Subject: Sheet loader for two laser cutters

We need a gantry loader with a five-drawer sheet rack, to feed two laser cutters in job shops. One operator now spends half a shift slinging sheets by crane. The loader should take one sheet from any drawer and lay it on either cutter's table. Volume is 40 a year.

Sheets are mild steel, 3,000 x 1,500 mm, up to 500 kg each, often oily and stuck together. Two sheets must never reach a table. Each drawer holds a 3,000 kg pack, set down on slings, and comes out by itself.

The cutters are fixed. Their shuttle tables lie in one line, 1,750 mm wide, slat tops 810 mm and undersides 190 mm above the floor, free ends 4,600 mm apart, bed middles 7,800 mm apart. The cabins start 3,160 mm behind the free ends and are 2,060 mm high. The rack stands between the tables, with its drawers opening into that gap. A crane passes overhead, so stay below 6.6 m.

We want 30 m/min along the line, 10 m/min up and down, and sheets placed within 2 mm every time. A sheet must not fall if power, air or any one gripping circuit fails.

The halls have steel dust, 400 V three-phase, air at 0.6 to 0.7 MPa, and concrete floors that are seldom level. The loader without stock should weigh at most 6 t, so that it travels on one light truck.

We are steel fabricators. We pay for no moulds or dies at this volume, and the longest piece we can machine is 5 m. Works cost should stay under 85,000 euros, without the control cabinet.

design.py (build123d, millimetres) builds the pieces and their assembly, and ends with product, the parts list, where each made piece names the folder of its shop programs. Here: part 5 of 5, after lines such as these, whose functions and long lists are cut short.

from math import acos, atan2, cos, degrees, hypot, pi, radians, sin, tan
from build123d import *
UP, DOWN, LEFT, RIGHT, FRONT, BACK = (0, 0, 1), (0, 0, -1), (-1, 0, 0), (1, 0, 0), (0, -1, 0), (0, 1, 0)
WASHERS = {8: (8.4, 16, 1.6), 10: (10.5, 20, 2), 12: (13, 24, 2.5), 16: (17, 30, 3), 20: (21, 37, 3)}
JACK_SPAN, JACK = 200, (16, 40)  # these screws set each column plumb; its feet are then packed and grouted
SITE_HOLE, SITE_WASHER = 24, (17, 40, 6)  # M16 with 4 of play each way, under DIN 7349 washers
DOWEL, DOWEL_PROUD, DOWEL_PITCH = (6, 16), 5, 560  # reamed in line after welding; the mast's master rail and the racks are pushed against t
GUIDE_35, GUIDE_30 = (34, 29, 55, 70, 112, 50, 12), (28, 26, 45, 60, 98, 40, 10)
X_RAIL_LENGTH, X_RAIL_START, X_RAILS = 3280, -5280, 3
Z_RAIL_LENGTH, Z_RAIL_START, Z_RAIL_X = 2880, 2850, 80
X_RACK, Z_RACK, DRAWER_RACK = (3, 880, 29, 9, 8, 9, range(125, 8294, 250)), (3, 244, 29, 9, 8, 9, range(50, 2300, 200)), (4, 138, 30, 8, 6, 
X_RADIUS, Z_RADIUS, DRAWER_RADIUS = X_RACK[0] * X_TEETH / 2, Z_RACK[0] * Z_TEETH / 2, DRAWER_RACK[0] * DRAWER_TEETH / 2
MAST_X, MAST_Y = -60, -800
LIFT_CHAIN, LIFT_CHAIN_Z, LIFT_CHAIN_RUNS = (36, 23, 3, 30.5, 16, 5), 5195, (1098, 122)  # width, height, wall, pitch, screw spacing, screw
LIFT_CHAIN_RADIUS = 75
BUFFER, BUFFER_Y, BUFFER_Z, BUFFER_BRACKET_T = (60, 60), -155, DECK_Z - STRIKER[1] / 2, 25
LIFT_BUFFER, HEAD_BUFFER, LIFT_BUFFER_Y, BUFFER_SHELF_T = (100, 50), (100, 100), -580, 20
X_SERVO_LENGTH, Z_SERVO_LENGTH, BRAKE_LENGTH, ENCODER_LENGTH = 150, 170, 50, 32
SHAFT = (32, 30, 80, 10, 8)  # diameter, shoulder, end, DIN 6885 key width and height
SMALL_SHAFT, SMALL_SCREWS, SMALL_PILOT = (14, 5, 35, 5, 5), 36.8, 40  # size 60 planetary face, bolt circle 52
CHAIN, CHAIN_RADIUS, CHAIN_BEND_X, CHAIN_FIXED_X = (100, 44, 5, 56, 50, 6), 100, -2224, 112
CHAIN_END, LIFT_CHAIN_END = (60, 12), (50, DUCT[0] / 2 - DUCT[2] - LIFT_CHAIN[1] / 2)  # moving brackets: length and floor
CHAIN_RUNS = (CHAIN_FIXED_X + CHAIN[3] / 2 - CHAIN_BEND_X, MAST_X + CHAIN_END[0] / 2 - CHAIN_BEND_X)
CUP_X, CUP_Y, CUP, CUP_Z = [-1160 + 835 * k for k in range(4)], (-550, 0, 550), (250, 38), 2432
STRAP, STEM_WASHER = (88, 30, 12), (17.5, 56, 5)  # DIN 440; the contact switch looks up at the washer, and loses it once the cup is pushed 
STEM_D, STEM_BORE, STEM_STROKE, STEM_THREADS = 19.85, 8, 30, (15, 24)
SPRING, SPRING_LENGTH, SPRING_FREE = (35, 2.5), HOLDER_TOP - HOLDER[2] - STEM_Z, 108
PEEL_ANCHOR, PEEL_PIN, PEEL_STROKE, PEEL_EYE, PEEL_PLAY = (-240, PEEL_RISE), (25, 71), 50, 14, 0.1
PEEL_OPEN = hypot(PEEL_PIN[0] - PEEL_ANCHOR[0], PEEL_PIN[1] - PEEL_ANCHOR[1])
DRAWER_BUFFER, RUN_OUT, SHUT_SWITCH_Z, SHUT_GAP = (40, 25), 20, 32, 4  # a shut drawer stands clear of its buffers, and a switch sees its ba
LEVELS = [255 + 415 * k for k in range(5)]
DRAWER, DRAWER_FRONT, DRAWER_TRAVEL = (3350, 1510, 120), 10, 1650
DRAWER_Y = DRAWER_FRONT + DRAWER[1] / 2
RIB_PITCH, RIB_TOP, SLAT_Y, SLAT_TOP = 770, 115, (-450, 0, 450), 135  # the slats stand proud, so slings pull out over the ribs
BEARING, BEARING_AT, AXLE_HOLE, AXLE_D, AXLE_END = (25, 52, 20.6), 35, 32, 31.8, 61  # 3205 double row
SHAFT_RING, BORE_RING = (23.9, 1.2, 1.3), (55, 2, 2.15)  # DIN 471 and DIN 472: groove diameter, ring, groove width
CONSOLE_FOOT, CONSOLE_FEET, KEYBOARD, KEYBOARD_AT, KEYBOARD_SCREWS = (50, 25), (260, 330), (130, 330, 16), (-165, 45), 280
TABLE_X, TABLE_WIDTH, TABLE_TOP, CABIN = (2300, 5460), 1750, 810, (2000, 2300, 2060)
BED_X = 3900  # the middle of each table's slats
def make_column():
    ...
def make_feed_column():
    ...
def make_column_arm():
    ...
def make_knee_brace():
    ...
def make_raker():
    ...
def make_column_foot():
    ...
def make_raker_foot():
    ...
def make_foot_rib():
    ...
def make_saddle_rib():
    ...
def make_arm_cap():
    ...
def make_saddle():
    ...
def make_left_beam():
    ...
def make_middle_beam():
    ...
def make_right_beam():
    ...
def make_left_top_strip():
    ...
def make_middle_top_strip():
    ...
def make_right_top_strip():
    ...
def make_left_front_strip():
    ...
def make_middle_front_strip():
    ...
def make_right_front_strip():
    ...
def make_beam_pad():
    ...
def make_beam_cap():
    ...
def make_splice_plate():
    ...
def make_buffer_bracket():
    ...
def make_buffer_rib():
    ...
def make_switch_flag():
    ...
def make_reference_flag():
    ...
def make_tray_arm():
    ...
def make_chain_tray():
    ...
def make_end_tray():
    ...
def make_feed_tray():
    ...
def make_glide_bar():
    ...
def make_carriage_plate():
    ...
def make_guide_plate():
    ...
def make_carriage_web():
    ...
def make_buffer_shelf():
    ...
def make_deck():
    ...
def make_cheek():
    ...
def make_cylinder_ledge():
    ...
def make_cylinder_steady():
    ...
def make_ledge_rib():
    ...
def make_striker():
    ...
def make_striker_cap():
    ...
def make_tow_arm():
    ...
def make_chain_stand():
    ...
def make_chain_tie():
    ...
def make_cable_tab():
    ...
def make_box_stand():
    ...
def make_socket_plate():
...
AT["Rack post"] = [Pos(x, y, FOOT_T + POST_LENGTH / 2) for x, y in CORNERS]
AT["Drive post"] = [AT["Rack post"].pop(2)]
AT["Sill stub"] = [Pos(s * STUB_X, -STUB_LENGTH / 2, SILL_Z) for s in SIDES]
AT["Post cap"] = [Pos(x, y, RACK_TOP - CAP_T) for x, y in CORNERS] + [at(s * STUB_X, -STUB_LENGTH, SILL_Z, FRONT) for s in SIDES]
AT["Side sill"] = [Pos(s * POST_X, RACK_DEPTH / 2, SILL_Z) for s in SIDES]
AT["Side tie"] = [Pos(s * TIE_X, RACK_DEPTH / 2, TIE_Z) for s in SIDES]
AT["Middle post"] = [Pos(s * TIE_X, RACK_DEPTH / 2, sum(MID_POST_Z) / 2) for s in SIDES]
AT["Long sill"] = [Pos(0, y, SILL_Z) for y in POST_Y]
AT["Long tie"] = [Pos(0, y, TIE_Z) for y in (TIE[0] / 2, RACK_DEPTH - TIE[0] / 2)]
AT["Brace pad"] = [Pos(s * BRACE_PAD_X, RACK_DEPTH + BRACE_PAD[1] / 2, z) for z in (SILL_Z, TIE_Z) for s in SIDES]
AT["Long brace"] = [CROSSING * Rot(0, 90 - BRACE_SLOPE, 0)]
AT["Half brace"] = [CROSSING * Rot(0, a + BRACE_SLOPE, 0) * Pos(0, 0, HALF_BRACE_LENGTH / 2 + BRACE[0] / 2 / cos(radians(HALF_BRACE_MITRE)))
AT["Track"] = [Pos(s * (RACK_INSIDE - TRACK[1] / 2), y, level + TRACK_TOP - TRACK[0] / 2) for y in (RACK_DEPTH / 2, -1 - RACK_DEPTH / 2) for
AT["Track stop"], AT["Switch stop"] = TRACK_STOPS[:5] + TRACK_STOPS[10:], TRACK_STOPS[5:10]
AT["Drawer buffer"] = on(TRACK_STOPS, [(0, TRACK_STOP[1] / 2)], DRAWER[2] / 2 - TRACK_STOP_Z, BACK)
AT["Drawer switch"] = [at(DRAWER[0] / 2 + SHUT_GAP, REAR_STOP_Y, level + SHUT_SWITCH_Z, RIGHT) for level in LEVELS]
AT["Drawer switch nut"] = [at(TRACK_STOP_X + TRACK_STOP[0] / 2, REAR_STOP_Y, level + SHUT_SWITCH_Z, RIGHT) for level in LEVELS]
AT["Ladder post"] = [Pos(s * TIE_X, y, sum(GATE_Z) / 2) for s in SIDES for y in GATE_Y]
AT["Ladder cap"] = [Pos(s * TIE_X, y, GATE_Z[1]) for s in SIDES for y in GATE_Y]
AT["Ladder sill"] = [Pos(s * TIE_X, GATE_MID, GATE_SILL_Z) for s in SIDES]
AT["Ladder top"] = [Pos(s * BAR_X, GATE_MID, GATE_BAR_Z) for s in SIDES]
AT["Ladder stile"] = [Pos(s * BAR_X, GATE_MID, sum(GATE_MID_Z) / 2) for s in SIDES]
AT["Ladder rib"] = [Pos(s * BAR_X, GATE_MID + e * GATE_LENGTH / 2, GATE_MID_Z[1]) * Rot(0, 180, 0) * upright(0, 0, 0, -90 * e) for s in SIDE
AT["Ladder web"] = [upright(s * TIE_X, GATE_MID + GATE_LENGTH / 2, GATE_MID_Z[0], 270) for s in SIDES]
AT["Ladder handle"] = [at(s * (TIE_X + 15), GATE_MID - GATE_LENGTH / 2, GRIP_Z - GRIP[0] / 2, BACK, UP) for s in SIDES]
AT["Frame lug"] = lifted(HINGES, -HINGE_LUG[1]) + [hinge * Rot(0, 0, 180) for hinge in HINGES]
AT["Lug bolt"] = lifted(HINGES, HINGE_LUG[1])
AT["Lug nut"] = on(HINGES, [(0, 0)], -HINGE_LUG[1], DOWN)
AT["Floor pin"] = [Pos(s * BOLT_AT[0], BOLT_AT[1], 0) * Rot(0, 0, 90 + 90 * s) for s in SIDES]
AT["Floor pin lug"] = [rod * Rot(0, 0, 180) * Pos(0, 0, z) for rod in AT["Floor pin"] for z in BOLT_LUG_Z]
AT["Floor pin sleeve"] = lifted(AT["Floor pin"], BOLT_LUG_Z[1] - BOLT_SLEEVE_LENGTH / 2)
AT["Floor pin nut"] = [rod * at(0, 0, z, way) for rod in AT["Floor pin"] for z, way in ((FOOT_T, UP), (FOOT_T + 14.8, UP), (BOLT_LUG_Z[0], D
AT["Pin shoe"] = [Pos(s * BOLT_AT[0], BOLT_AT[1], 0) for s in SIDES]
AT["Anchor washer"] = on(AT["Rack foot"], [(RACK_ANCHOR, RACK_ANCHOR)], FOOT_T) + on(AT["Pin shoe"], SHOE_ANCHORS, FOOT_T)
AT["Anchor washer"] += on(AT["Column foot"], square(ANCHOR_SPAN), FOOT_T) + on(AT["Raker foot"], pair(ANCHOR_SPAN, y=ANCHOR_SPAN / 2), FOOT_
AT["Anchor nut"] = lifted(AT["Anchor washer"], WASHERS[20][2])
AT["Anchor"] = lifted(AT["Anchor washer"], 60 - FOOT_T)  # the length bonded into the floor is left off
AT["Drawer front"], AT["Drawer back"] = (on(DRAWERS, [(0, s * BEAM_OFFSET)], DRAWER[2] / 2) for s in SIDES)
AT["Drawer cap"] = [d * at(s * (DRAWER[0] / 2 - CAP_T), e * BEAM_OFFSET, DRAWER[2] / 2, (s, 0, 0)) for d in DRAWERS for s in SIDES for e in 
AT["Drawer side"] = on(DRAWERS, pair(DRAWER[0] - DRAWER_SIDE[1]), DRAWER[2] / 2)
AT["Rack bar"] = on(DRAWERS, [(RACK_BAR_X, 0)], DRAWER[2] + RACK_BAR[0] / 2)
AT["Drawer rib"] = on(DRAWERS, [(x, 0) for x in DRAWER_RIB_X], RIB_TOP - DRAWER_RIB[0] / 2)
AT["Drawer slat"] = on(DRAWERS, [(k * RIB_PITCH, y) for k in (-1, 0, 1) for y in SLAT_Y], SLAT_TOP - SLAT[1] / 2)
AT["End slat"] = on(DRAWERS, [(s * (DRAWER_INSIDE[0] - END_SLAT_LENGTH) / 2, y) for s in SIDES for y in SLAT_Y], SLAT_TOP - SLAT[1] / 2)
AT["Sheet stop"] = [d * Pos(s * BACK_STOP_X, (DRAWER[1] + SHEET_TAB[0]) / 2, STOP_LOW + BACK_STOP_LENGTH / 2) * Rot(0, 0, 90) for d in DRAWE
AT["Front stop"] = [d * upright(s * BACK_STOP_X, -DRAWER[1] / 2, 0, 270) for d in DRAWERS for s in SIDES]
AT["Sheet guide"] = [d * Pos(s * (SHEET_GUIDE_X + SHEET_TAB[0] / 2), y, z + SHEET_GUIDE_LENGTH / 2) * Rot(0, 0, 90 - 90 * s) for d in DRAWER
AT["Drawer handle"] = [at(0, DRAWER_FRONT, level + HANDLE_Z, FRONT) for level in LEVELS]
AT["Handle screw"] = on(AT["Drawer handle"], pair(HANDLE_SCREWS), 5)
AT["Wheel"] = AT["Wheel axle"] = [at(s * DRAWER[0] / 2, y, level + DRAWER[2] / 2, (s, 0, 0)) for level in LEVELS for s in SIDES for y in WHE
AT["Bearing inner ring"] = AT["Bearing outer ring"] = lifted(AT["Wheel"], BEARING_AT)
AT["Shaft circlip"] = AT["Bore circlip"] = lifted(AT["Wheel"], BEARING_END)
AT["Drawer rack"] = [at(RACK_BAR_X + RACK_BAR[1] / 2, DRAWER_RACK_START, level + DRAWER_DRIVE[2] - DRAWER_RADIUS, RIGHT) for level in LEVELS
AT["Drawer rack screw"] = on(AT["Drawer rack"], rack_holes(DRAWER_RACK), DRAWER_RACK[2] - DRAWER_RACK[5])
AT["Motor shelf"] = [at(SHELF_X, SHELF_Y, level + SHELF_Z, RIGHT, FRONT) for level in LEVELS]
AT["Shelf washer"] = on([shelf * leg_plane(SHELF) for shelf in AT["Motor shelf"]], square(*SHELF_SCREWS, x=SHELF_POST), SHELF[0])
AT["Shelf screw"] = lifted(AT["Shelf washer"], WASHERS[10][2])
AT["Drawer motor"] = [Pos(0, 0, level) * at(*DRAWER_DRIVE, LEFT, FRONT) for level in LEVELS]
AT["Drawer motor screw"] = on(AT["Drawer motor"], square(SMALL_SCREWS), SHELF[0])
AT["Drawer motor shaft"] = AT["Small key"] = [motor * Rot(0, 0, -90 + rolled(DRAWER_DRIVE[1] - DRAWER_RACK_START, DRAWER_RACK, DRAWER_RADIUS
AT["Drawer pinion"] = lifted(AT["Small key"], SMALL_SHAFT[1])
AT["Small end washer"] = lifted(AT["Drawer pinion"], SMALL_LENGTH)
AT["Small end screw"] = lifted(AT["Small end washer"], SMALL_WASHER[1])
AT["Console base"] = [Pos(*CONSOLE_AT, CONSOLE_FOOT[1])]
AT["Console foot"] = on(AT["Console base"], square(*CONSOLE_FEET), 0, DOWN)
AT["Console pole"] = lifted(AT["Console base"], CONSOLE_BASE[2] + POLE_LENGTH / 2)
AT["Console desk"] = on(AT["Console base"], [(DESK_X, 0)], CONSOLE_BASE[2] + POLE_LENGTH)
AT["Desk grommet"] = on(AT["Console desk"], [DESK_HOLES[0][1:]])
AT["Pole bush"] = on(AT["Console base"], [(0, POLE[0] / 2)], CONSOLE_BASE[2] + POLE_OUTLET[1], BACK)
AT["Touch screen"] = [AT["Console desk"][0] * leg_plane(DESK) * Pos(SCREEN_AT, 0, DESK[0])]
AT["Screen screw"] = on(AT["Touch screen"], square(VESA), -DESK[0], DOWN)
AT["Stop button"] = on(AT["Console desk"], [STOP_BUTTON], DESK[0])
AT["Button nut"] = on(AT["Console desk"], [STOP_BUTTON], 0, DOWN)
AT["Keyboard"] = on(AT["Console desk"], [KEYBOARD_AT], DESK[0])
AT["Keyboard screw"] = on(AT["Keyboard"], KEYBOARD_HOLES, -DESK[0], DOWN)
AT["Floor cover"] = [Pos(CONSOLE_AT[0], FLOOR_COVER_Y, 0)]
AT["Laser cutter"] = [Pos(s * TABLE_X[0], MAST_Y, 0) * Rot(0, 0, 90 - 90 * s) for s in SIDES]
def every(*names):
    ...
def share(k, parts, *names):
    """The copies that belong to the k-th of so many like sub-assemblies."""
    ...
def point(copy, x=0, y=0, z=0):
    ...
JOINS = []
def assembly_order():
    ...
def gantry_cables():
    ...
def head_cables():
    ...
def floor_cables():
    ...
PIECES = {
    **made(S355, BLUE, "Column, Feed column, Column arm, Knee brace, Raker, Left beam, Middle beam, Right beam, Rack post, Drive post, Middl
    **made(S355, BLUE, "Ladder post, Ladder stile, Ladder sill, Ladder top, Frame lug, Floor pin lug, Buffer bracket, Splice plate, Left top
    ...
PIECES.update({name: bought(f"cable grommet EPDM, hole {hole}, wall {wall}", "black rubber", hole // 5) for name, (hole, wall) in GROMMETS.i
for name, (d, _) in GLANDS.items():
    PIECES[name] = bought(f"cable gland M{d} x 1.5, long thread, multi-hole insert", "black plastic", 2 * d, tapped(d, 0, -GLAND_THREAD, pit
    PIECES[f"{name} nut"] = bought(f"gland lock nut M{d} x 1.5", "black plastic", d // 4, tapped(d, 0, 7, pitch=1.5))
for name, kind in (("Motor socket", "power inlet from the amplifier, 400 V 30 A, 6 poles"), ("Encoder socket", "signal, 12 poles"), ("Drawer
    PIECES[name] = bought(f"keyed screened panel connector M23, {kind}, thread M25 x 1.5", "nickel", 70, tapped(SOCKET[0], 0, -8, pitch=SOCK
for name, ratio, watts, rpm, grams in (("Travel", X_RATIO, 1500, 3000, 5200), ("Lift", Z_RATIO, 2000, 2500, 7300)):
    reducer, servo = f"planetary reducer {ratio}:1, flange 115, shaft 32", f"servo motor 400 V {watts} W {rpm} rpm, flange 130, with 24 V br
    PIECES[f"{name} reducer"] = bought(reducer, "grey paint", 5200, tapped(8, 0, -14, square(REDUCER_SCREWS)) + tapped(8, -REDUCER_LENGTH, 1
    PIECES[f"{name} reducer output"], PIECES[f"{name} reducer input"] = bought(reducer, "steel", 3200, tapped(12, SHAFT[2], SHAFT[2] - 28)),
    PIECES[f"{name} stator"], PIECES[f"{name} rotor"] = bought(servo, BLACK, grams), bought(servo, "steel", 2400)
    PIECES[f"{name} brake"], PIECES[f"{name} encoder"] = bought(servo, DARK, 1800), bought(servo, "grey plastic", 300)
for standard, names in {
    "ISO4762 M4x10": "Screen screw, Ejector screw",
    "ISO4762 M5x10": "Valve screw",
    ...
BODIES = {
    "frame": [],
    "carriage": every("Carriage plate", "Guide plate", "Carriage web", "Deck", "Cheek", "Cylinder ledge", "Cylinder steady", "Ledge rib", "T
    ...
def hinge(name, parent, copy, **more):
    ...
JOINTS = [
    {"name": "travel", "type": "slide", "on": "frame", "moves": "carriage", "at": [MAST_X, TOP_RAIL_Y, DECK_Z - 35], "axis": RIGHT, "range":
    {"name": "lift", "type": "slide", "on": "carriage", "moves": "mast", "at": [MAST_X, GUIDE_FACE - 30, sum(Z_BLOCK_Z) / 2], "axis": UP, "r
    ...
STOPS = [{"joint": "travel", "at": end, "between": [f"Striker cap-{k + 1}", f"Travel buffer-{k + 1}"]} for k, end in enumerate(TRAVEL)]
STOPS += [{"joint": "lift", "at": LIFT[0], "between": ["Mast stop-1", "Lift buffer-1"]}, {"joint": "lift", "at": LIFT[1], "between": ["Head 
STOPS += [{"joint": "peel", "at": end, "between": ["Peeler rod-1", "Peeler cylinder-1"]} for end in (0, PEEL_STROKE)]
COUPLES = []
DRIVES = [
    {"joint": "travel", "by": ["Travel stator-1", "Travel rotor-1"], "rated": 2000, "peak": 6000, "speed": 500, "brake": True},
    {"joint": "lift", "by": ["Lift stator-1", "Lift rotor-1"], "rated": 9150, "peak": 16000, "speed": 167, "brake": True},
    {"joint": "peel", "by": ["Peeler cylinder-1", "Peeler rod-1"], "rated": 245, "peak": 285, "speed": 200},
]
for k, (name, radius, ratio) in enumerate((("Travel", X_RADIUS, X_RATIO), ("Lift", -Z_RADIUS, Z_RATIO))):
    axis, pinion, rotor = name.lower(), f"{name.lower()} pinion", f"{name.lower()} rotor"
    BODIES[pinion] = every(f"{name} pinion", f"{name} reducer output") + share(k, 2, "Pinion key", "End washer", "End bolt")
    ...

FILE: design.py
for k, level in enumerate(LEVELS):
    drawer, pinion, wheels = f"drawer {k + 1}", f"drawer pinion {k + 1}", share(k, len(LEVELS), "Wheel")
    BODIES[drawer] = share(k, len(LEVELS), "Drawer front", "Drawer back", "Drawer cap", "Drawer side", "Rack bar", "Drawer rib", "Drawer slat", "End slat", "Sheet stop", "Front stop", "Sheet guide", "Drawer handle", "Handle screw",
                           "Wheel axle", "Bearing inner ring", "Shaft circlip", "Drawer rack", "Drawer rack screw")
    BODIES[pinion] = share(k, len(LEVELS), "Drawer pinion", "Drawer motor shaft", "Small key", "Small end washer", "Small end screw")
    JOINTS.append({"name": drawer, "type": "slide", "on": "frame", "moves": drawer, "at": [0, DRAWER_Y, level + TRACK_TOP], "axis": FRONT, "range": [-RUN_OUT, DRAWER_TRAVEL], "lifts_off": True})
    JOINTS.append(hinge(pinion, "frame", f"Drawer motor-{k + 1}"))
    COUPLES.append({"follows": pinion, "drive": drawer, "ratio": degrees(1 / DRAWER_RADIUS), "between": [f"Drawer pinion-{k + 1}", f"Drawer rack-{k + 1}"]})
    DRIVES.append({"joint": drawer, "by": [f"Drawer motor-{k + 1}", f"Drawer motor shaft-{k + 1}"], "rated": 1050, "peak": 1750, "speed": 155, "brake": True})
    STOPS += [{"joint": drawer, "at": -RUN_OUT, "between": [wheels[1], f"Drawer buffer-{k + 1}"]}, {"joint": drawer, "at": DRAWER_TRAVEL, "between": [wheels[0], f"Drawer buffer-{k + 11}"]}]
    for j in range(4 * k, 4 * k + 4):
        BODIES[f"wheel {j + 1}"] = share(j, len(AT["Wheel"]), "Wheel", "Bearing outer ring", "Bore circlip")
        JOINTS.append(hinge(f"wheel {j + 1}", drawer, f"Bearing outer ring-{j + 1}"))
        COUPLES.append({"follows": f"wheel {j + 1}", "drive": drawer, "friction": True, "between": [f"Wheel-{j + 1}", share(j % 4 // 2, 4, "Track")[k]]})
SPRINGS = []

for k in range(len(STATIONS)):
    n = k + 1
    cup, fittings = (f"cup {n}", [f"Suction cup-{n}", f"Cup valve-{n}"]) if k < len(CUPS) else ("probe", every("Sheet probe"))
    BODIES[cup] = share(k, len(STATIONS), "Cup stem", "Stem spring", "Stem washer", "Stem nut") + fittings  # the spring's upper end stays on the holder
    JOINTS.append({"name": cup, "type": "slide", "on": "mast", "moves": cup, "at": point(f"Stem bush-{n}"), "axis": UP, "range": [0, STEM_STROKE]})
    STOPS += [{"joint": cup, "at": 0, "between": [f"Stem washer-{n}", f"Stem bush-{n}"]}, {"joint": cup, "at": STEM_STROKE, "between": [f"Cup stem-{n}", f"Stem bush-{n}"]}]
    SPRINGS.append({"copy": f"Stem spring-{n}", "from": ["mast", point(f"Stem spring-{n}", z=SPRING_LENGTH)], "to": [cup, point(f"Stem spring-{n}")]})


def copies(piece, places):
    return [place * piece for place in places]


if __name__ == "__main__":
    assembly = Compound(children=[
        *copies(make_column(), AT["Column"]),  # Column
        *copies(make_feed_column(), AT["Feed column"]),  # Feed column
        *copies(make_column_arm(), AT["Column arm"]),  # Column arm
        *copies(make_knee_brace(), AT["Knee brace"]),  # Knee brace
        *copies(make_raker(), AT["Raker"]),  # Raker
        *copies(make_left_beam(), AT["Left beam"]),  # Left beam
        *copies(make_middle_beam(), AT["Middle beam"]),  # Middle beam
        *copies(make_right_beam(), AT["Right beam"]),  # Right beam
        *copies(make_rack_post(), AT["Rack post"]),  # Rack post
        *copies(make_drive_post(), AT["Drive post"]),  # Drive post
        *copies(make_middle_post(), AT["Middle post"]),  # Middle post
        *copies(make_long_sill(), AT["Long sill"]),  # Long sill
        *copies(make_side_sill(), AT["Side sill"]),  # Side sill
        *copies(make_sill_stub(), AT["Sill stub"]),  # Sill stub
        *copies(make_long_tie(), AT["Long tie"]),  # Long tie
        *copies(make_side_tie(), AT["Side tie"]),  # Side tie
        *copies(make_track(), AT["Track"]),  # Track
        *copies(make_ladder_post(), AT["Ladder post"]),  # Ladder post
        *copies(make_ladder_stile(), AT["Ladder stile"]),  # Ladder stile
        *copies(make_ladder_sill(), AT["Ladder sill"]),  # Ladder sill
        *copies(make_ladder_top(), AT["Ladder top"]),  # Ladder top
        *copies(make_frame_lug(), AT["Frame lug"]),  # Frame lug
        *copies(make_floor_pin_lug(), AT["Floor pin lug"]),  # Floor pin lug
        *copies(make_floor_pin_sleeve(), AT["Floor pin sleeve"]),  # Floor pin sleeve
        *copies(make_motor_shelf(), AT["Motor shelf"]),  # Motor shelf
        *copies(make_buffer_bracket(), AT["Buffer bracket"]),  # Buffer bracket
        *copies(make_splice_plate(), AT["Splice plate"]),  # Splice plate
        *copies(make_left_top_strip(), AT["Left top strip"]),  # Left top strip
        *copies(make_middle_top_strip(), AT["Middle top strip"]),  # Middle top strip
        *copies(make_right_top_strip(), AT["Right top strip"]),  # Right top strip
        *copies(make_left_front_strip(), AT["Left front strip"]),  # Left front strip
        *copies(make_middle_front_strip(), AT["Middle front strip"]),  # Middle front strip
        *copies(make_right_front_strip(), AT["Right front strip"]),  # Right front strip
        *copies(make_column_foot(), AT["Column foot"]),  # Column foot
        *copies(make_raker_foot(), AT["Raker foot"]),  # Raker foot
        *copies(make_foot_rib(), AT["Foot rib"]),  # Foot rib
        *copies(make_saddle_rib(), AT["Saddle rib"]),  # Saddle rib
        *copies(make_arm_cap(), AT["Arm cap"]),  # Arm cap
        *copies(make_saddle(), AT["Saddle"]),  # Saddle
        *copies(make_beam_pad(), AT["Beam pad"]),  # Beam pad
        *copies(make_beam_cap(), AT["Beam cap"]),  # Beam cap
        *copies(make_buffer_rib(), AT["Buffer rib"]),  # Buffer rib
        *copies(make_switch_flag(), AT["Switch flag"]),  # Switch flag
        *copies(make_reference_flag(), AT["Reference flag"]),  # Reference flag
        *copies(make_tray_arm(), AT["Tray arm"]),  # Tray arm
        *copies(make_chain_tray(), AT["Chain tray"]),  # Chain tray
        *copies(make_end_tray(), AT["End tray"]),  # End tray
        *copies(make_feed_tray(), AT["Feed tray"]),  # Feed tray
        *copies(make_glide_bar(), AT["Glide bar"]),  # Glide bar
        *copies(make_post_cap(), AT["Post cap"]),  # Post cap
        *copies(make_rack_foot(), AT["Rack foot"]),  # Rack foot
        *copies(make_long_brace(), AT["Long brace"]),  # Long brace
        *copies(make_half_brace(), AT["Half brace"]),  # Half brace
        *copies(make_brace_pad(), AT["Brace pad"]),  # Brace pad
        *copies(make_track_stop(), AT["Track stop"]),  # Track stop
        *copies(make_switch_stop(), AT["Switch stop"]),  # Switch stop
        *copies(make_ladder_cap(), AT["Ladder cap"]),  # Ladder cap
        *copies(make_ladder_rib(), AT["Ladder rib"]),  # Ladder rib
        *copies(make_ladder_web(), AT["Ladder web"]),  # Ladder web
        *copies(make_ladder_handle(), AT["Ladder handle"]),  # Ladder handle
        *copies(make_floor_pin(), AT["Floor pin"]),  # Floor pin
        *copies(make_pin_shoe(), AT["Pin shoe"]),  # Pin shoe
        *copies(make_drawer_front(), AT["Drawer front"]),  # Drawer front
        *copies(make_drawer_back(), AT["Drawer back"]),  # Drawer back
        *copies(make_drawer_side(), AT["Drawer side"]),  # Drawer side
        *copies(make_rack_bar(), AT["Rack bar"]),  # Rack bar
        *copies(make_drawer_rib(), AT["Drawer rib"]),  # Drawer rib
        *copies(make_drawer_slat(), AT["Drawer slat"]),  # Drawer slat
        *copies(make_end_slat(), AT["End slat"]),  # End slat
        *copies(make_wheel_axle(), AT["Wheel axle"]),  # Wheel axle
        *copies(make_drawer_cap(), AT["Drawer cap"]),  # Drawer cap
        *copies(make_sheet_stop(), AT["Sheet stop"]),  # Sheet stop
        *copies(make_front_stop(), AT["Front stop"]),  # Front stop
        *copies(make_sheet_guide(), AT["Sheet guide"]),  # Sheet guide
        *copies(make_carriage_plate(), AT["Carriage plate"]),  # Carriage plate
        *copies(make_guide_plate(), AT["Guide plate"]),  # Guide plate
        *copies(make_carriage_web(), AT["Carriage web"]),  # Carriage web
        *copies(make_deck(), AT["Deck"]),  # Deck
        *copies(make_cheek(), AT["Cheek"]),  # Cheek
        *copies(make_cylinder_ledge(), AT["Cylinder ledge"]),  # Cylinder ledge
        *copies(make_cylinder_steady(), AT["Cylinder steady"]),  # Cylinder steady
        *copies(make_ledge_rib(), AT["Ledge rib"]),  # Ledge rib
        *copies(make_buffer_shelf(), AT["Buffer shelf"]),  # Buffer shelf
        *copies(make_striker(), AT["Striker"]),  # Striker
        *copies(make_striker_cap(), AT["Striker cap"]),  # Striker cap
        *copies(make_head_plate(), AT["Head plate"]),  # Head plate
        *copies(make_head_arch(), AT["Head arch"]),  # Head arch
        *copies(make_head_rib(), AT["Head rib"]),  # Head rib
        *copies(make_head_pad(), AT["Head pad"]),  # Head pad
        *copies(make_head_stop(), AT["Head stop"]),  # Head stop
        *copies(make_spar(), AT["Spar"]),  # Spar
        *copies(make_cross_arm(), AT["Cross arm"]),  # Cross arm
        *copies(make_tow_arm(), AT["Tow arm"]),  # Tow arm
        *copies(make_chain_stand(), AT["Chain stand"]),  # Chain stand
        *copies(make_chain_tie(), AT["Chain tie"]),  # Chain tie
        *copies(make_cable_tab(), AT["Cable tab"]),  # Cable tab
        *copies(make_box_stand(), AT["Box stand"]),  # Box stand
        *copies(make_socket_plate(), AT["Socket plate"]),  # Socket plate
        *copies(make_cable_guide(), AT["Cable guide"]),  # Cable guide

        *copies(make_spar_cap(), AT["Spar cap"]),  # Spar cap
        *copies(make_spar_sleeve(), AT["Spar sleeve"]),  # Spar sleeve
        *copies(make_cross_arm_cap(), AT["Cross arm cap"]),  # Cross arm cap
        *copies(make_valve_plate(), AT["Valve plate"]),  # Valve plate
        *copies(make_console_base(), AT["Console base"]),  # Console base
        *copies(make_console_pole(), AT["Console pole"]),  # Console pole
        *copies(make_console_desk(), AT["Console desk"]),  # Console desk
        *copies(make_mast(), AT["Mast"]),  # Mast
        *copies(make_wide_mast_strip(), AT["Wide mast strip"]),  # Wide mast strip
        *copies(make_narrow_mast_strip(), AT["Narrow mast strip"]),  # Narrow mast strip
        *copies(make_mast_foot(), AT["Mast foot"]),  # Mast foot
        *copies(make_mast_stop(), AT["Mast stop"]),  # Mast stop
        *copies(make_stop_rib(), AT["Stop rib"]),  # Stop rib
        *copies(make_mast_cap(), AT["Mast cap"]),  # Mast cap
        *copies(make_guide_arm(), AT["Guide arm"]),  # Guide arm
        *copies(make_mast_cover(), AT["Mast cover"]),  # Mast cover
        *copies(make_drive_flange(), AT["Drive flange"]),  # Drive flange
        *copies(make_end_washer(), AT["End washer"]),  # End washer
        *copies(make_small_end_washer(), AT["Small end washer"]),  # Small end washer
        *copies(make_cup_holder(), AT["Cup holder"]),  # Cup holder
        *copies(make_holder_strap(), AT["Holder strap"]),  # Holder strap
        *copies(make_peeler_arm(), AT["Peeler arm"]),  # Peeler arm
        *copies(make_peeler_lug(), AT["Peeler lug"]),  # Peeler lug
        *copies(make_peeler_shaft(), AT["Peeler shaft"]),  # Peeler shaft
        *copies(make_peeler_crank(), AT["Peeler crank"]),  # Peeler crank
        *copies(make_peeler_finger(), AT["Peeler finger"]),  # Peeler finger
        *copies(make_cup_stem(), AT["Cup stem"]),  # Cup stem
        *copies(make_rod_spacer(), AT["Rod spacer"]),  # Rod spacer
        *copies(make_barrel_spacer(), AT["Barrel spacer"]),  # Barrel spacer
        *copies(make_travel_pinion(), AT["Travel pinion"]),  # Travel pinion
        *copies(make_lift_pinion(), AT["Lift pinion"]),  # Lift pinion
        *copies(make_drawer_pinion(), AT["Drawer pinion"]),  # Drawer pinion
        *copies(make_wheel(), AT["Wheel"]),  # Wheel
        *copies(make_stem_bush(), AT["Stem bush"]),  # Stem bush
        *copies(make_stem_spring(), AT["Stem spring"]),  # Stem spring
        *copies(profile_rail(GUIDE_35, X_RAIL_LENGTH), AT["Travel rail"]),  # Travel rail
        *copies(profile_rail(GUIDE_30, Z_RAIL_LENGTH), AT["Lift rail"]),  # Lift rail
        *copies(runner_block(GUIDE_35), AT["Travel block"]),  # Travel block
        *copies(runner_block(GUIDE_30), AT["Lift block"]),  # Lift block
        *copies(gear_rack(X_RACK), AT["Travel rack"]),  # Travel rack
        *copies(gear_rack(Z_RACK), AT["Lift rack"]),  # Lift rack
        *copies(gear_rack(DRAWER_RACK), AT["Drawer rack"]),  # Drawer rack
        *copies(drawer_motor(), AT["Drawer motor"]),  # Drawer motor
        *copies(drawer_motor_shaft(), AT["Drawer motor shaft"]),  # Drawer motor shaft
        *copies(parallel_key(SHAFT), AT["Pinion key"]),  # Pinion key
        *copies(parallel_key(SMALL_SHAFT), AT["Small key"]),  # Small key
        *copies(balance_barrel(), AT["Balance cylinder"]),  # Balance cylinder
        *copies(balance_rod(), AT["Balance rod"]),  # Balance rod
        *copies(rod_coupling(), AT["Rod coupling"]),  # Rod coupling
        *copies(air_receiver(), AT["Air receiver"]),  # Air receiver
        *copies(filter_regulator(), AT["Balance regulator"]),  # Balance regulator
        *copies(filter_regulator(), AT["Air service unit"]),  # Air service unit
        *copies(lubricator(), AT["Lubricator"]),  # Lubricator
        *copies(enclosure(), AT["Terminal box"]),  # Terminal box
        *copies(enclosure_lid(), AT["Box lid"]),  # Box lid
        *copies(motor_box(), AT["Motor box"]),  # Motor box
        *copies(motor_socket(), AT["Motor socket"]),  # Motor socket
        *copies(motor_socket(), AT["Encoder socket"]),  # Encoder socket
        *copies(motor_socket(), AT["Drawer socket"]),  # Drawer socket
        *copies(terminal_rail(6), AT["Remote IO"]),  # Remote IO
        *copies(terminal_rail(20), AT["Terminal rail"]),  # Terminal rail
        *copies(supply_socket(), AT["Supply socket"]),  # Supply socket
        *copies(proximity_switch(SWITCH_LENGTH), AT["Limit switch"]),  # Limit switch
        *copies(proximity_switch(REFERENCE_LENGTH), AT["Reference switch"]),  # Reference switch
        *copies(proximity_switch(SWITCH_LENGTH), AT["Drawer switch"]),  # Drawer switch
        *copies(sheet_probe(), AT["Sheet probe"]),  # Sheet probe
        *copies(proximity_switch(CONTACT_LENGTH), AT["Contact switch"]),  # Contact switch
        *copies(ring(*STEM_WASHER), AT["Stem washer"]),  # Stem washer
        *copies(earth_lug(), AT["Earth lug"]),  # Earth lug
        *copies(pole_bush(), AT["Pole bush"]),  # Pole bush
        *copies(blind_grommet(), AT["Blind grommet"]),  # Blind grommet
        *copies(drag_chain(CHAIN, CHAIN_RADIUS, CHAIN_RUNS), AT["Drag chain"]),  # Drag chain
        *copies(chain_end(CHAIN, CHAIN_END), AT["Chain end"]),  # Chain end
        *copies(drag_chain(LIFT_CHAIN, LIFT_CHAIN_RADIUS, LIFT_CHAIN_RUNS), AT["Lift chain"]),  # Lift chain
        *copies(chain_end(LIFT_CHAIN, LIFT_CHAIN_END), AT["Lift chain end"]),  # Lift chain end
        *copies(tray_grommet(), AT["Tray grommet"]),  # Tray grommet
        *copies(floor_cover(), AT["Floor cover"]),  # Floor cover
        *copies(buffer(*BUFFER, 10), AT["Travel buffer"]),  # Travel buffer
        *copies(buffer(*LIFT_BUFFER, 16), AT["Lift buffer"]),  # Lift buffer
        *copies(buffer(*HEAD_BUFFER, 16), AT["Head buffer"]),  # Head buffer
        *copies(buffer(*DRAWER_BUFFER, 8), AT["Drawer buffer"]),  # Drawer buffer
        *copies(buffer(*CONSOLE_FOOT, 8), AT["Console foot"]),  # Console foot
        *copies(suction_cup(), AT["Suction cup"]),  # Suction cup
        *copies(cup_valve(), AT["Cup valve"]),  # Cup valve
        *copies(ejector(), AT["Ejector"]),  # Ejector
        *copies(valve_terminal(), AT["Valve terminal"]),  # Valve terminal
        *copies(peeler_barrel(), AT["Peeler cylinder"]),  # Peeler cylinder
        *copies(peeler_rod(), AT["Peeler rod"]),  # Peeler rod
        *copies(shoulder_screw(*PIVOTS["Finger pivot"]), AT["Finger pivot"]),  # Finger pivot
        *copies(shoulder_screw(*PIVOTS["Rod pivot"]), AT["Rod pivot"]),  # Rod pivot
        *copies(shoulder_screw(*PIVOTS["Barrel pivot"]), AT["Barrel pivot"]),  # Barrel pivot
        *copies(ring(BEARING[0], 34, BEARING[2]), AT["Bearing inner ring"]),  # Bearing inner ring
        *copies(ring(34.1, *BEARING[1:]), AT["Bearing outer ring"]),  # Bearing outer ring
        *copies(circlip(SHAFT_RING[0], 30, SHAFT_RING[1]), AT["Shaft circlip"]),  # Shaft circlip
        *copies(circlip(46, *BORE_RING[:2]), AT["Bore circlip"]),  # Bore circlip
        *copies(drawer_handle(), AT["Drawer handle"]),  # Drawer handle
        *copies(touch_screen(), AT["Touch screen"]),  # Touch screen
        *copies(keyboard(), AT["Keyboard"]),  # Keyboard
        *copies(stop_button(), AT["Stop button"]),  # Stop button
        *copies(nut(22, 6), AT["Button nut"]),  # Button nut
        *copies(laser_cutter(), AT["Laser cutter"]),  # Laser cutter
        *copies(grommet(*GROMMETS["Plate grommet"]), AT["Plate grommet"]),  # Plate grommet
        *copies(grommet(*GROMMETS["Arm grommet"]), AT["Arm grommet"]),  # Arm grommet
        *copies(grommet(*GROMMETS["Hose grommet"]), AT["Hose grommet"]),  # Hose grommet
        *copies(grommet(*GROMMETS["Desk grommet"]), AT["Desk grommet"]),  # Desk grommet
        *copies(grommet(*GROMMETS["Mast grommet"]), AT["Mast grommet"]),  # Mast grommet
        *copies(gland(*GLANDS["Box gland"]), AT["Box gland"]),  # Box gland

        *copies(nut(50, 7), AT["Box gland nut"]),  # Box gland nut
        *copies(gland(*GLANDS["Tab gland"]), AT["Tab gland"]),  # Tab gland
        *copies(nut(40, 7), AT["Tab gland nut"]),  # Tab gland nut
        *copies(reducer_case(), AT["Travel reducer"]),  # Travel reducer
        *copies(reducer_output(), AT["Travel reducer output"]),  # Travel reducer output
        *copies(reducer_input(), AT["Travel reducer input"]),  # Travel reducer input
        *copies(servo_stator(X_SERVO_LENGTH), AT["Travel stator"]),  # Travel stator
        *copies(servo_rotor(X_SERVO_LENGTH), AT["Travel rotor"]),  # Travel rotor
        *copies(servo_brake(), AT["Travel brake"]),  # Travel brake
        *copies(servo_encoder(), AT["Travel encoder"]),  # Travel encoder
        *copies(reducer_case(), AT["Lift reducer"]),  # Lift reducer
        *copies(reducer_output(), AT["Lift reducer output"]),  # Lift reducer output
        *copies(reducer_input(), AT["Lift reducer input"]),  # Lift reducer input
        *copies(servo_stator(Z_SERVO_LENGTH), AT["Lift stator"]),  # Lift stator
        *copies(servo_rotor(Z_SERVO_LENGTH), AT["Lift rotor"]),  # Lift rotor
        *copies(servo_brake(), AT["Lift brake"]),  # Lift brake
        *copies(servo_encoder(), AT["Lift encoder"]),  # Lift encoder
        *copies(cap_screw(4, 10), AT["Screen screw"]),  # Screen screw
        *copies(cap_screw(4, 10), AT["Ejector screw"]),  # Ejector screw
        *copies(cap_screw(5, 10), AT["Valve screw"]),  # Valve screw
        *copies(cap_screw(5, 12), AT["Lid screw"]),  # Lid screw
        *copies(cap_screw(5, 12), AT["Terminal screw"]),  # Terminal screw
        *copies(cap_screw(5, 12), AT["Box top screw"]),  # Box top screw
        *copies(cap_screw(5, 12), AT["Handle screw"]),  # Handle screw
        *copies(cap_screw(5, 12), AT["Socket plate screw"]),  # Socket plate screw
        *copies(cap_screw(5, 12), AT["Keyboard screw"]),  # Keyboard screw
        *copies(cap_screw(5, 20), AT["Drawer motor screw"]),  # Drawer motor screw
        *copies(cap_screw(5, 16), AT["Hub screw"]),  # Hub screw
        *copies(cap_screw(5, 20), AT["Small end screw"]),  # Small end screw
        *copies(cap_screw(5, 16), AT["Guide arm screw"]),  # Guide arm screw
        *copies(cap_screw(6, 10), AT["Earth screw"]),  # Earth screw
        *copies(cap_screw(6, 12), AT["Box screw"]),  # Box screw
        *copies(cap_screw(6, 12), AT["Motor box screw"]),  # Motor box screw
        *copies(cap_screw(6, 12), AT["Regulator screw"]),  # Regulator screw
        *copies(cap_screw(6, 20), AT["Tow screw"]),  # Tow screw
        *copies(hex_bolt(10, 25), AT["Shelf screw"]),  # Shelf screw
        *copies(cap_screw(6, 35), AT["Drawer rack screw"]),  # Drawer rack screw
        *copies(cap_screw(8, 20), AT["Reducer screw"]),  # Reducer screw
        *copies(cap_screw(8, 20), AT["Receiver screw"]),  # Receiver screw
        *copies(cap_screw(8, 25), AT["Travel rail screw"]),  # Travel rail screw
        *copies(cap_screw(8, 25), AT["Lift rail screw"]),  # Lift rail screw
        *copies(cap_screw(8, 25), AT["Travel block screw"]),  # Travel block screw
        *copies(cap_screw(8, 25), AT["Servo screw"]),  # Servo screw
        *copies(cap_screw(8, 30), AT["Travel rack screw"]),  # Travel rack screw
        *copies(cap_screw(8, 30), AT["Lift rack screw"]),  # Lift rack screw
        *copies(cap_screw(8, 35), AT["Lift block screw"]),  # Lift block screw
        *copies(cap_screw(8, 70), AT["Strap screw"]),  # Strap screw
        *copies(cap_screw(10, 35), AT["Cylinder screw"]),  # Cylinder screw
        *copies(cap_screw(12, 35), AT["Flange screw"]),  # Flange screw
        *copies(button_screw(5, 8), AT["Cover screw"]),  # Cover screw
        *copies(button_screw(5, 12), AT["Stand screw"]),  # Stand screw
        *copies(button_screw(5, 12), AT["Guide screw"]),  # Guide screw
        *copies(button_screw(6, 12), AT["Tray screw"]),  # Tray screw
        *copies(button_screw(6, 16), AT["Chain screw"]),  # Chain screw
        *copies(hex_bolt(10, 30), AT["Coupling bolt"]),  # Coupling bolt
        *copies(hex_bolt(10, 90), AT["Spar bolt"]),  # Spar bolt
        *copies(hex_bolt(10, 90), AT["Peeler bolt"]),  # Peeler bolt
        *copies(hex_bolt(12, 30), AT["End bolt"]),  # End bolt
        *copies(hex_bolt(16, 45), AT["Saddle bolt"]),  # Saddle bolt
        *copies(hex_bolt(16, 35), AT["Splice bolt"]),  # Splice bolt
        *copies(hex_bolt(*JACK), AT["Jack screw"]),  # Jack screw
        *copies(hex_bolt(16, 40), AT["Foot bolt"]),  # Foot bolt
        *copies(hex_bolt(20, 65), AT["Lug bolt"]),  # Lug bolt
        *copies(nut(6, 7), AT["Chain nut"]),  # Chain nut
        *copies(nut(10, 11.4), AT["Spar nut"]),  # Spar nut
        *copies(nut(10, 11.4), AT["Peeler nut"]),  # Peeler nut
        *copies(nut(16, 14.8), AT["Floor pin nut"]),  # Floor pin nut
        *copies(nut(20, 18), AT["Anchor nut"]),  # Anchor nut
        *copies(nut(20, 18), AT["Lug nut"]),  # Lug nut
        *copies(nut(12, 6), AT["Switch nut"]),  # Switch nut
        *copies(nut(12, 6), AT["Drawer switch nut"]),  # Drawer switch nut
        *copies(nut(12, 6), AT["Contact switch nut"]),  # Contact switch nut
        *copies(nut(16, 8), AT["Stem nut"]),  # Stem nut
        *copies(nut(20, 10), AT["Rod nut"]),  # Rod nut
        *copies(ring(*WASHERS[10]), AT["Shelf washer"]),  # Shelf washer
        *copies(ring(*WASHERS[8]), AT["Lift block washer"]),  # Lift block washer
        *copies(ring(*WASHERS[12]), AT["Flange washer"]),  # Flange washer
        *copies(ring(*SITE_WASHER), AT["Saddle washer"]),  # Saddle washer
        *copies(ring(*WASHERS[16]), AT["Foot washer"]),  # Foot washer
        *copies(ring(*WASHERS[20]), AT["Anchor washer"]),  # Anchor washer
        *copies(pin(DOWEL[0], 0, DOWEL[1]), AT["Dowel"]),  # Dowel
        *copies(pin(DOWEL[0], 0, DOWEL[1]), AT["Mast dowel"]),  # Mast dowel
        *copies(pin(20, -60, 0), AT["Anchor"]),  # Anchor
    ])

    PICK_OUT, PICK_DOWN = DRAWER_Y - MAST_Y, LEVELS[2] + SLAT_TOP + 5 - CUP_Z
    product = {
        "name": "Gantry sheet loader with five-drawer rack",
        "yearly": 40,
        "pieces": PIECES,
        "bodies": BODIES,
        "order": assembly_order(),
        "joins": JOINS,
        "joints": JOINTS,
        "stops": STOPS,
        "couples": COUPLES,
        "loops": [{"between": ["peeler rod", "peeler finger"], "at": point("Peeler rod-1", PEEL_OPEN), "axis": FRONT}],
        "followers": [{"joint": "cup 1", "between": ["Stem washer-1", "Peeler finger-1"], "toward": -1}],
        "springs": SPRINGS,
        "drives": DRIVES,
        "tools": [{"on": "Head plate-1", "at": [sum(CUP_X) / len(CUP_X), MAST_Y, CUP_Z], "payload_kg": 500}],
        # The cabinet with isolator, breakers, amplifiers, PLC and safety relay stands apart; each amplifier trips on its motor's overload. Every motor and encoder cable has a screened socket of its own
        #   on the motor box, and runs from there unbroken. The feed box above it holds only 24 V and earth: 36 cores on 40 ways, from the supply socket.
        # 400 V three-phase, 16 A: travel amplifier (3.5 A, 10.5 A peak) and lift amplifier (4.7 A, 14 A peak), each by an 11 mm cable, 4 x 1.5 mm2 with earth and a brake pair,
        #   and an 8 mm encoder cable, through column, tray and drag chain. All cables in this chain are PUR chain cables: those of the servos are rated for bends of
        #   7.5 diameters in motion and 4 where they lie fixed, the others for 10 in motion.
        # 230 V between a phase and neutral, 6 A: five drawer amplifiers (1.6 A, 4.8 A peak, one at a time), each by an 8 mm hybrid cable, 4 x 0.5 mm2 with brake and encoder pairs.
        # 24 V, 10 A supply in the cabinet: seven brakes (0.9 A or 0.3 A, from the amplifiers' brake outputs); the touch screen with its keyboard (1.7 A, 6 mm floor cable with earth);
        #   three limit switches, wired through to the amplifiers by a 6 mm cable; five drawer switches (4 mm each), which free the lift over the rack only while all drawers
        #   but the chosen one are shut; and the 8 mm bus cable to the remote IO. This reads the reference switch and the balance pressure switch, and runs the lubricator.
        #   The bus goes on through the lift chain to the valve terminal on the head, which reads four vacuum switches, the sheet contact switch and the double-sheet probe.
        #   It works the peeler, and gives each ejector suction air to grip and, by a second hose, a pulse of blow-off air behind the check valve to let go.
        # The stop button's two contacts go by their own 5 mm floor cable to the safety relay, which takes torque off all amplifiers, drops the brakes and cuts the valves' 24 V:
        #   the peeler is then exhausted, blow-off is shut and suction stays on. If the air fails, the check valves keep the vacuum.
        #   The site's fence, with its light curtains and further stop buttons on the same relay, is left off
        # Earth: 6 mm2 wires from the feed box to screws of their own on the feed column, the rack and the carriage, on bare metal; the motor box is earthed by its sockets.
        # Air, 0.6 to 0.7 MPa: service unit, 12 mm hose to the carriage; a 10 mm branch to the valve terminal. The regulator only tops up the receiver, which is open to both balance cylinders,
        #   so their air shuttles, between 0.18 and 0.4 MPa. Locking the service unit's valve shut exhausts head, receiver and cylinders from the floor, back through the regulators.
        "cables": gantry_cables() + head_cables() + floor_cables(),
        "show": [
            {"move": {"drawer 3": PICK_OUT}, "seconds": 1},
            {"move": {"lift": PICK_DOWN}, "seconds": 0.9},
            {"move": {"peel": PEEL_STROKE}, "seconds": 0.3},
            {"move": {"lift": PICK_DOWN + 60}, "seconds": 0.2},
            {"move": {"lift": 0, "peel": 0}, "seconds": 0.8},
            {"move": {"travel": BED_X, "drawer 3": 0}, "seconds": 1.4},
            {"move": {"lift": TABLE_TOP + 5 - CUP_Z}, "seconds": 0.9},
            {"move": {"lift": 0}, "seconds": 0.8},
            {"move": {"travel": 0}, "seconds": 1.2},
        ],
        "carries": [{"on": every("Suction cup"), "newtons": 4905}, {"on": share(2, len(LEVELS), "Drawer slat", "End slat"), "newtons": 29430}],
        "stands": False,
        "mounted": every("Anchor", "Column foot", "Raker foot", "Rack foot", "Pin shoe", "Floor cover", "Laser cutter"),  # the anchors are bonded 170 into the floor, and the lasers only stand on it
        "beside": every("Console base"),  # the console stands free at the end of its cables
        "spec": {
            "grams": 5400000,
            "volts": 400,
            # What an ejector draws from a cup, through its stem and cock
            "flows": [{"of": "air", "bar": 0.85, "in": point("Suction cup-2", z=CUP[1] / 2), "out": point("Cup valve-2", 3 - CUP_PORT[0], 0, CUP_PORT[1]), "bore": 6}],
        },
    }
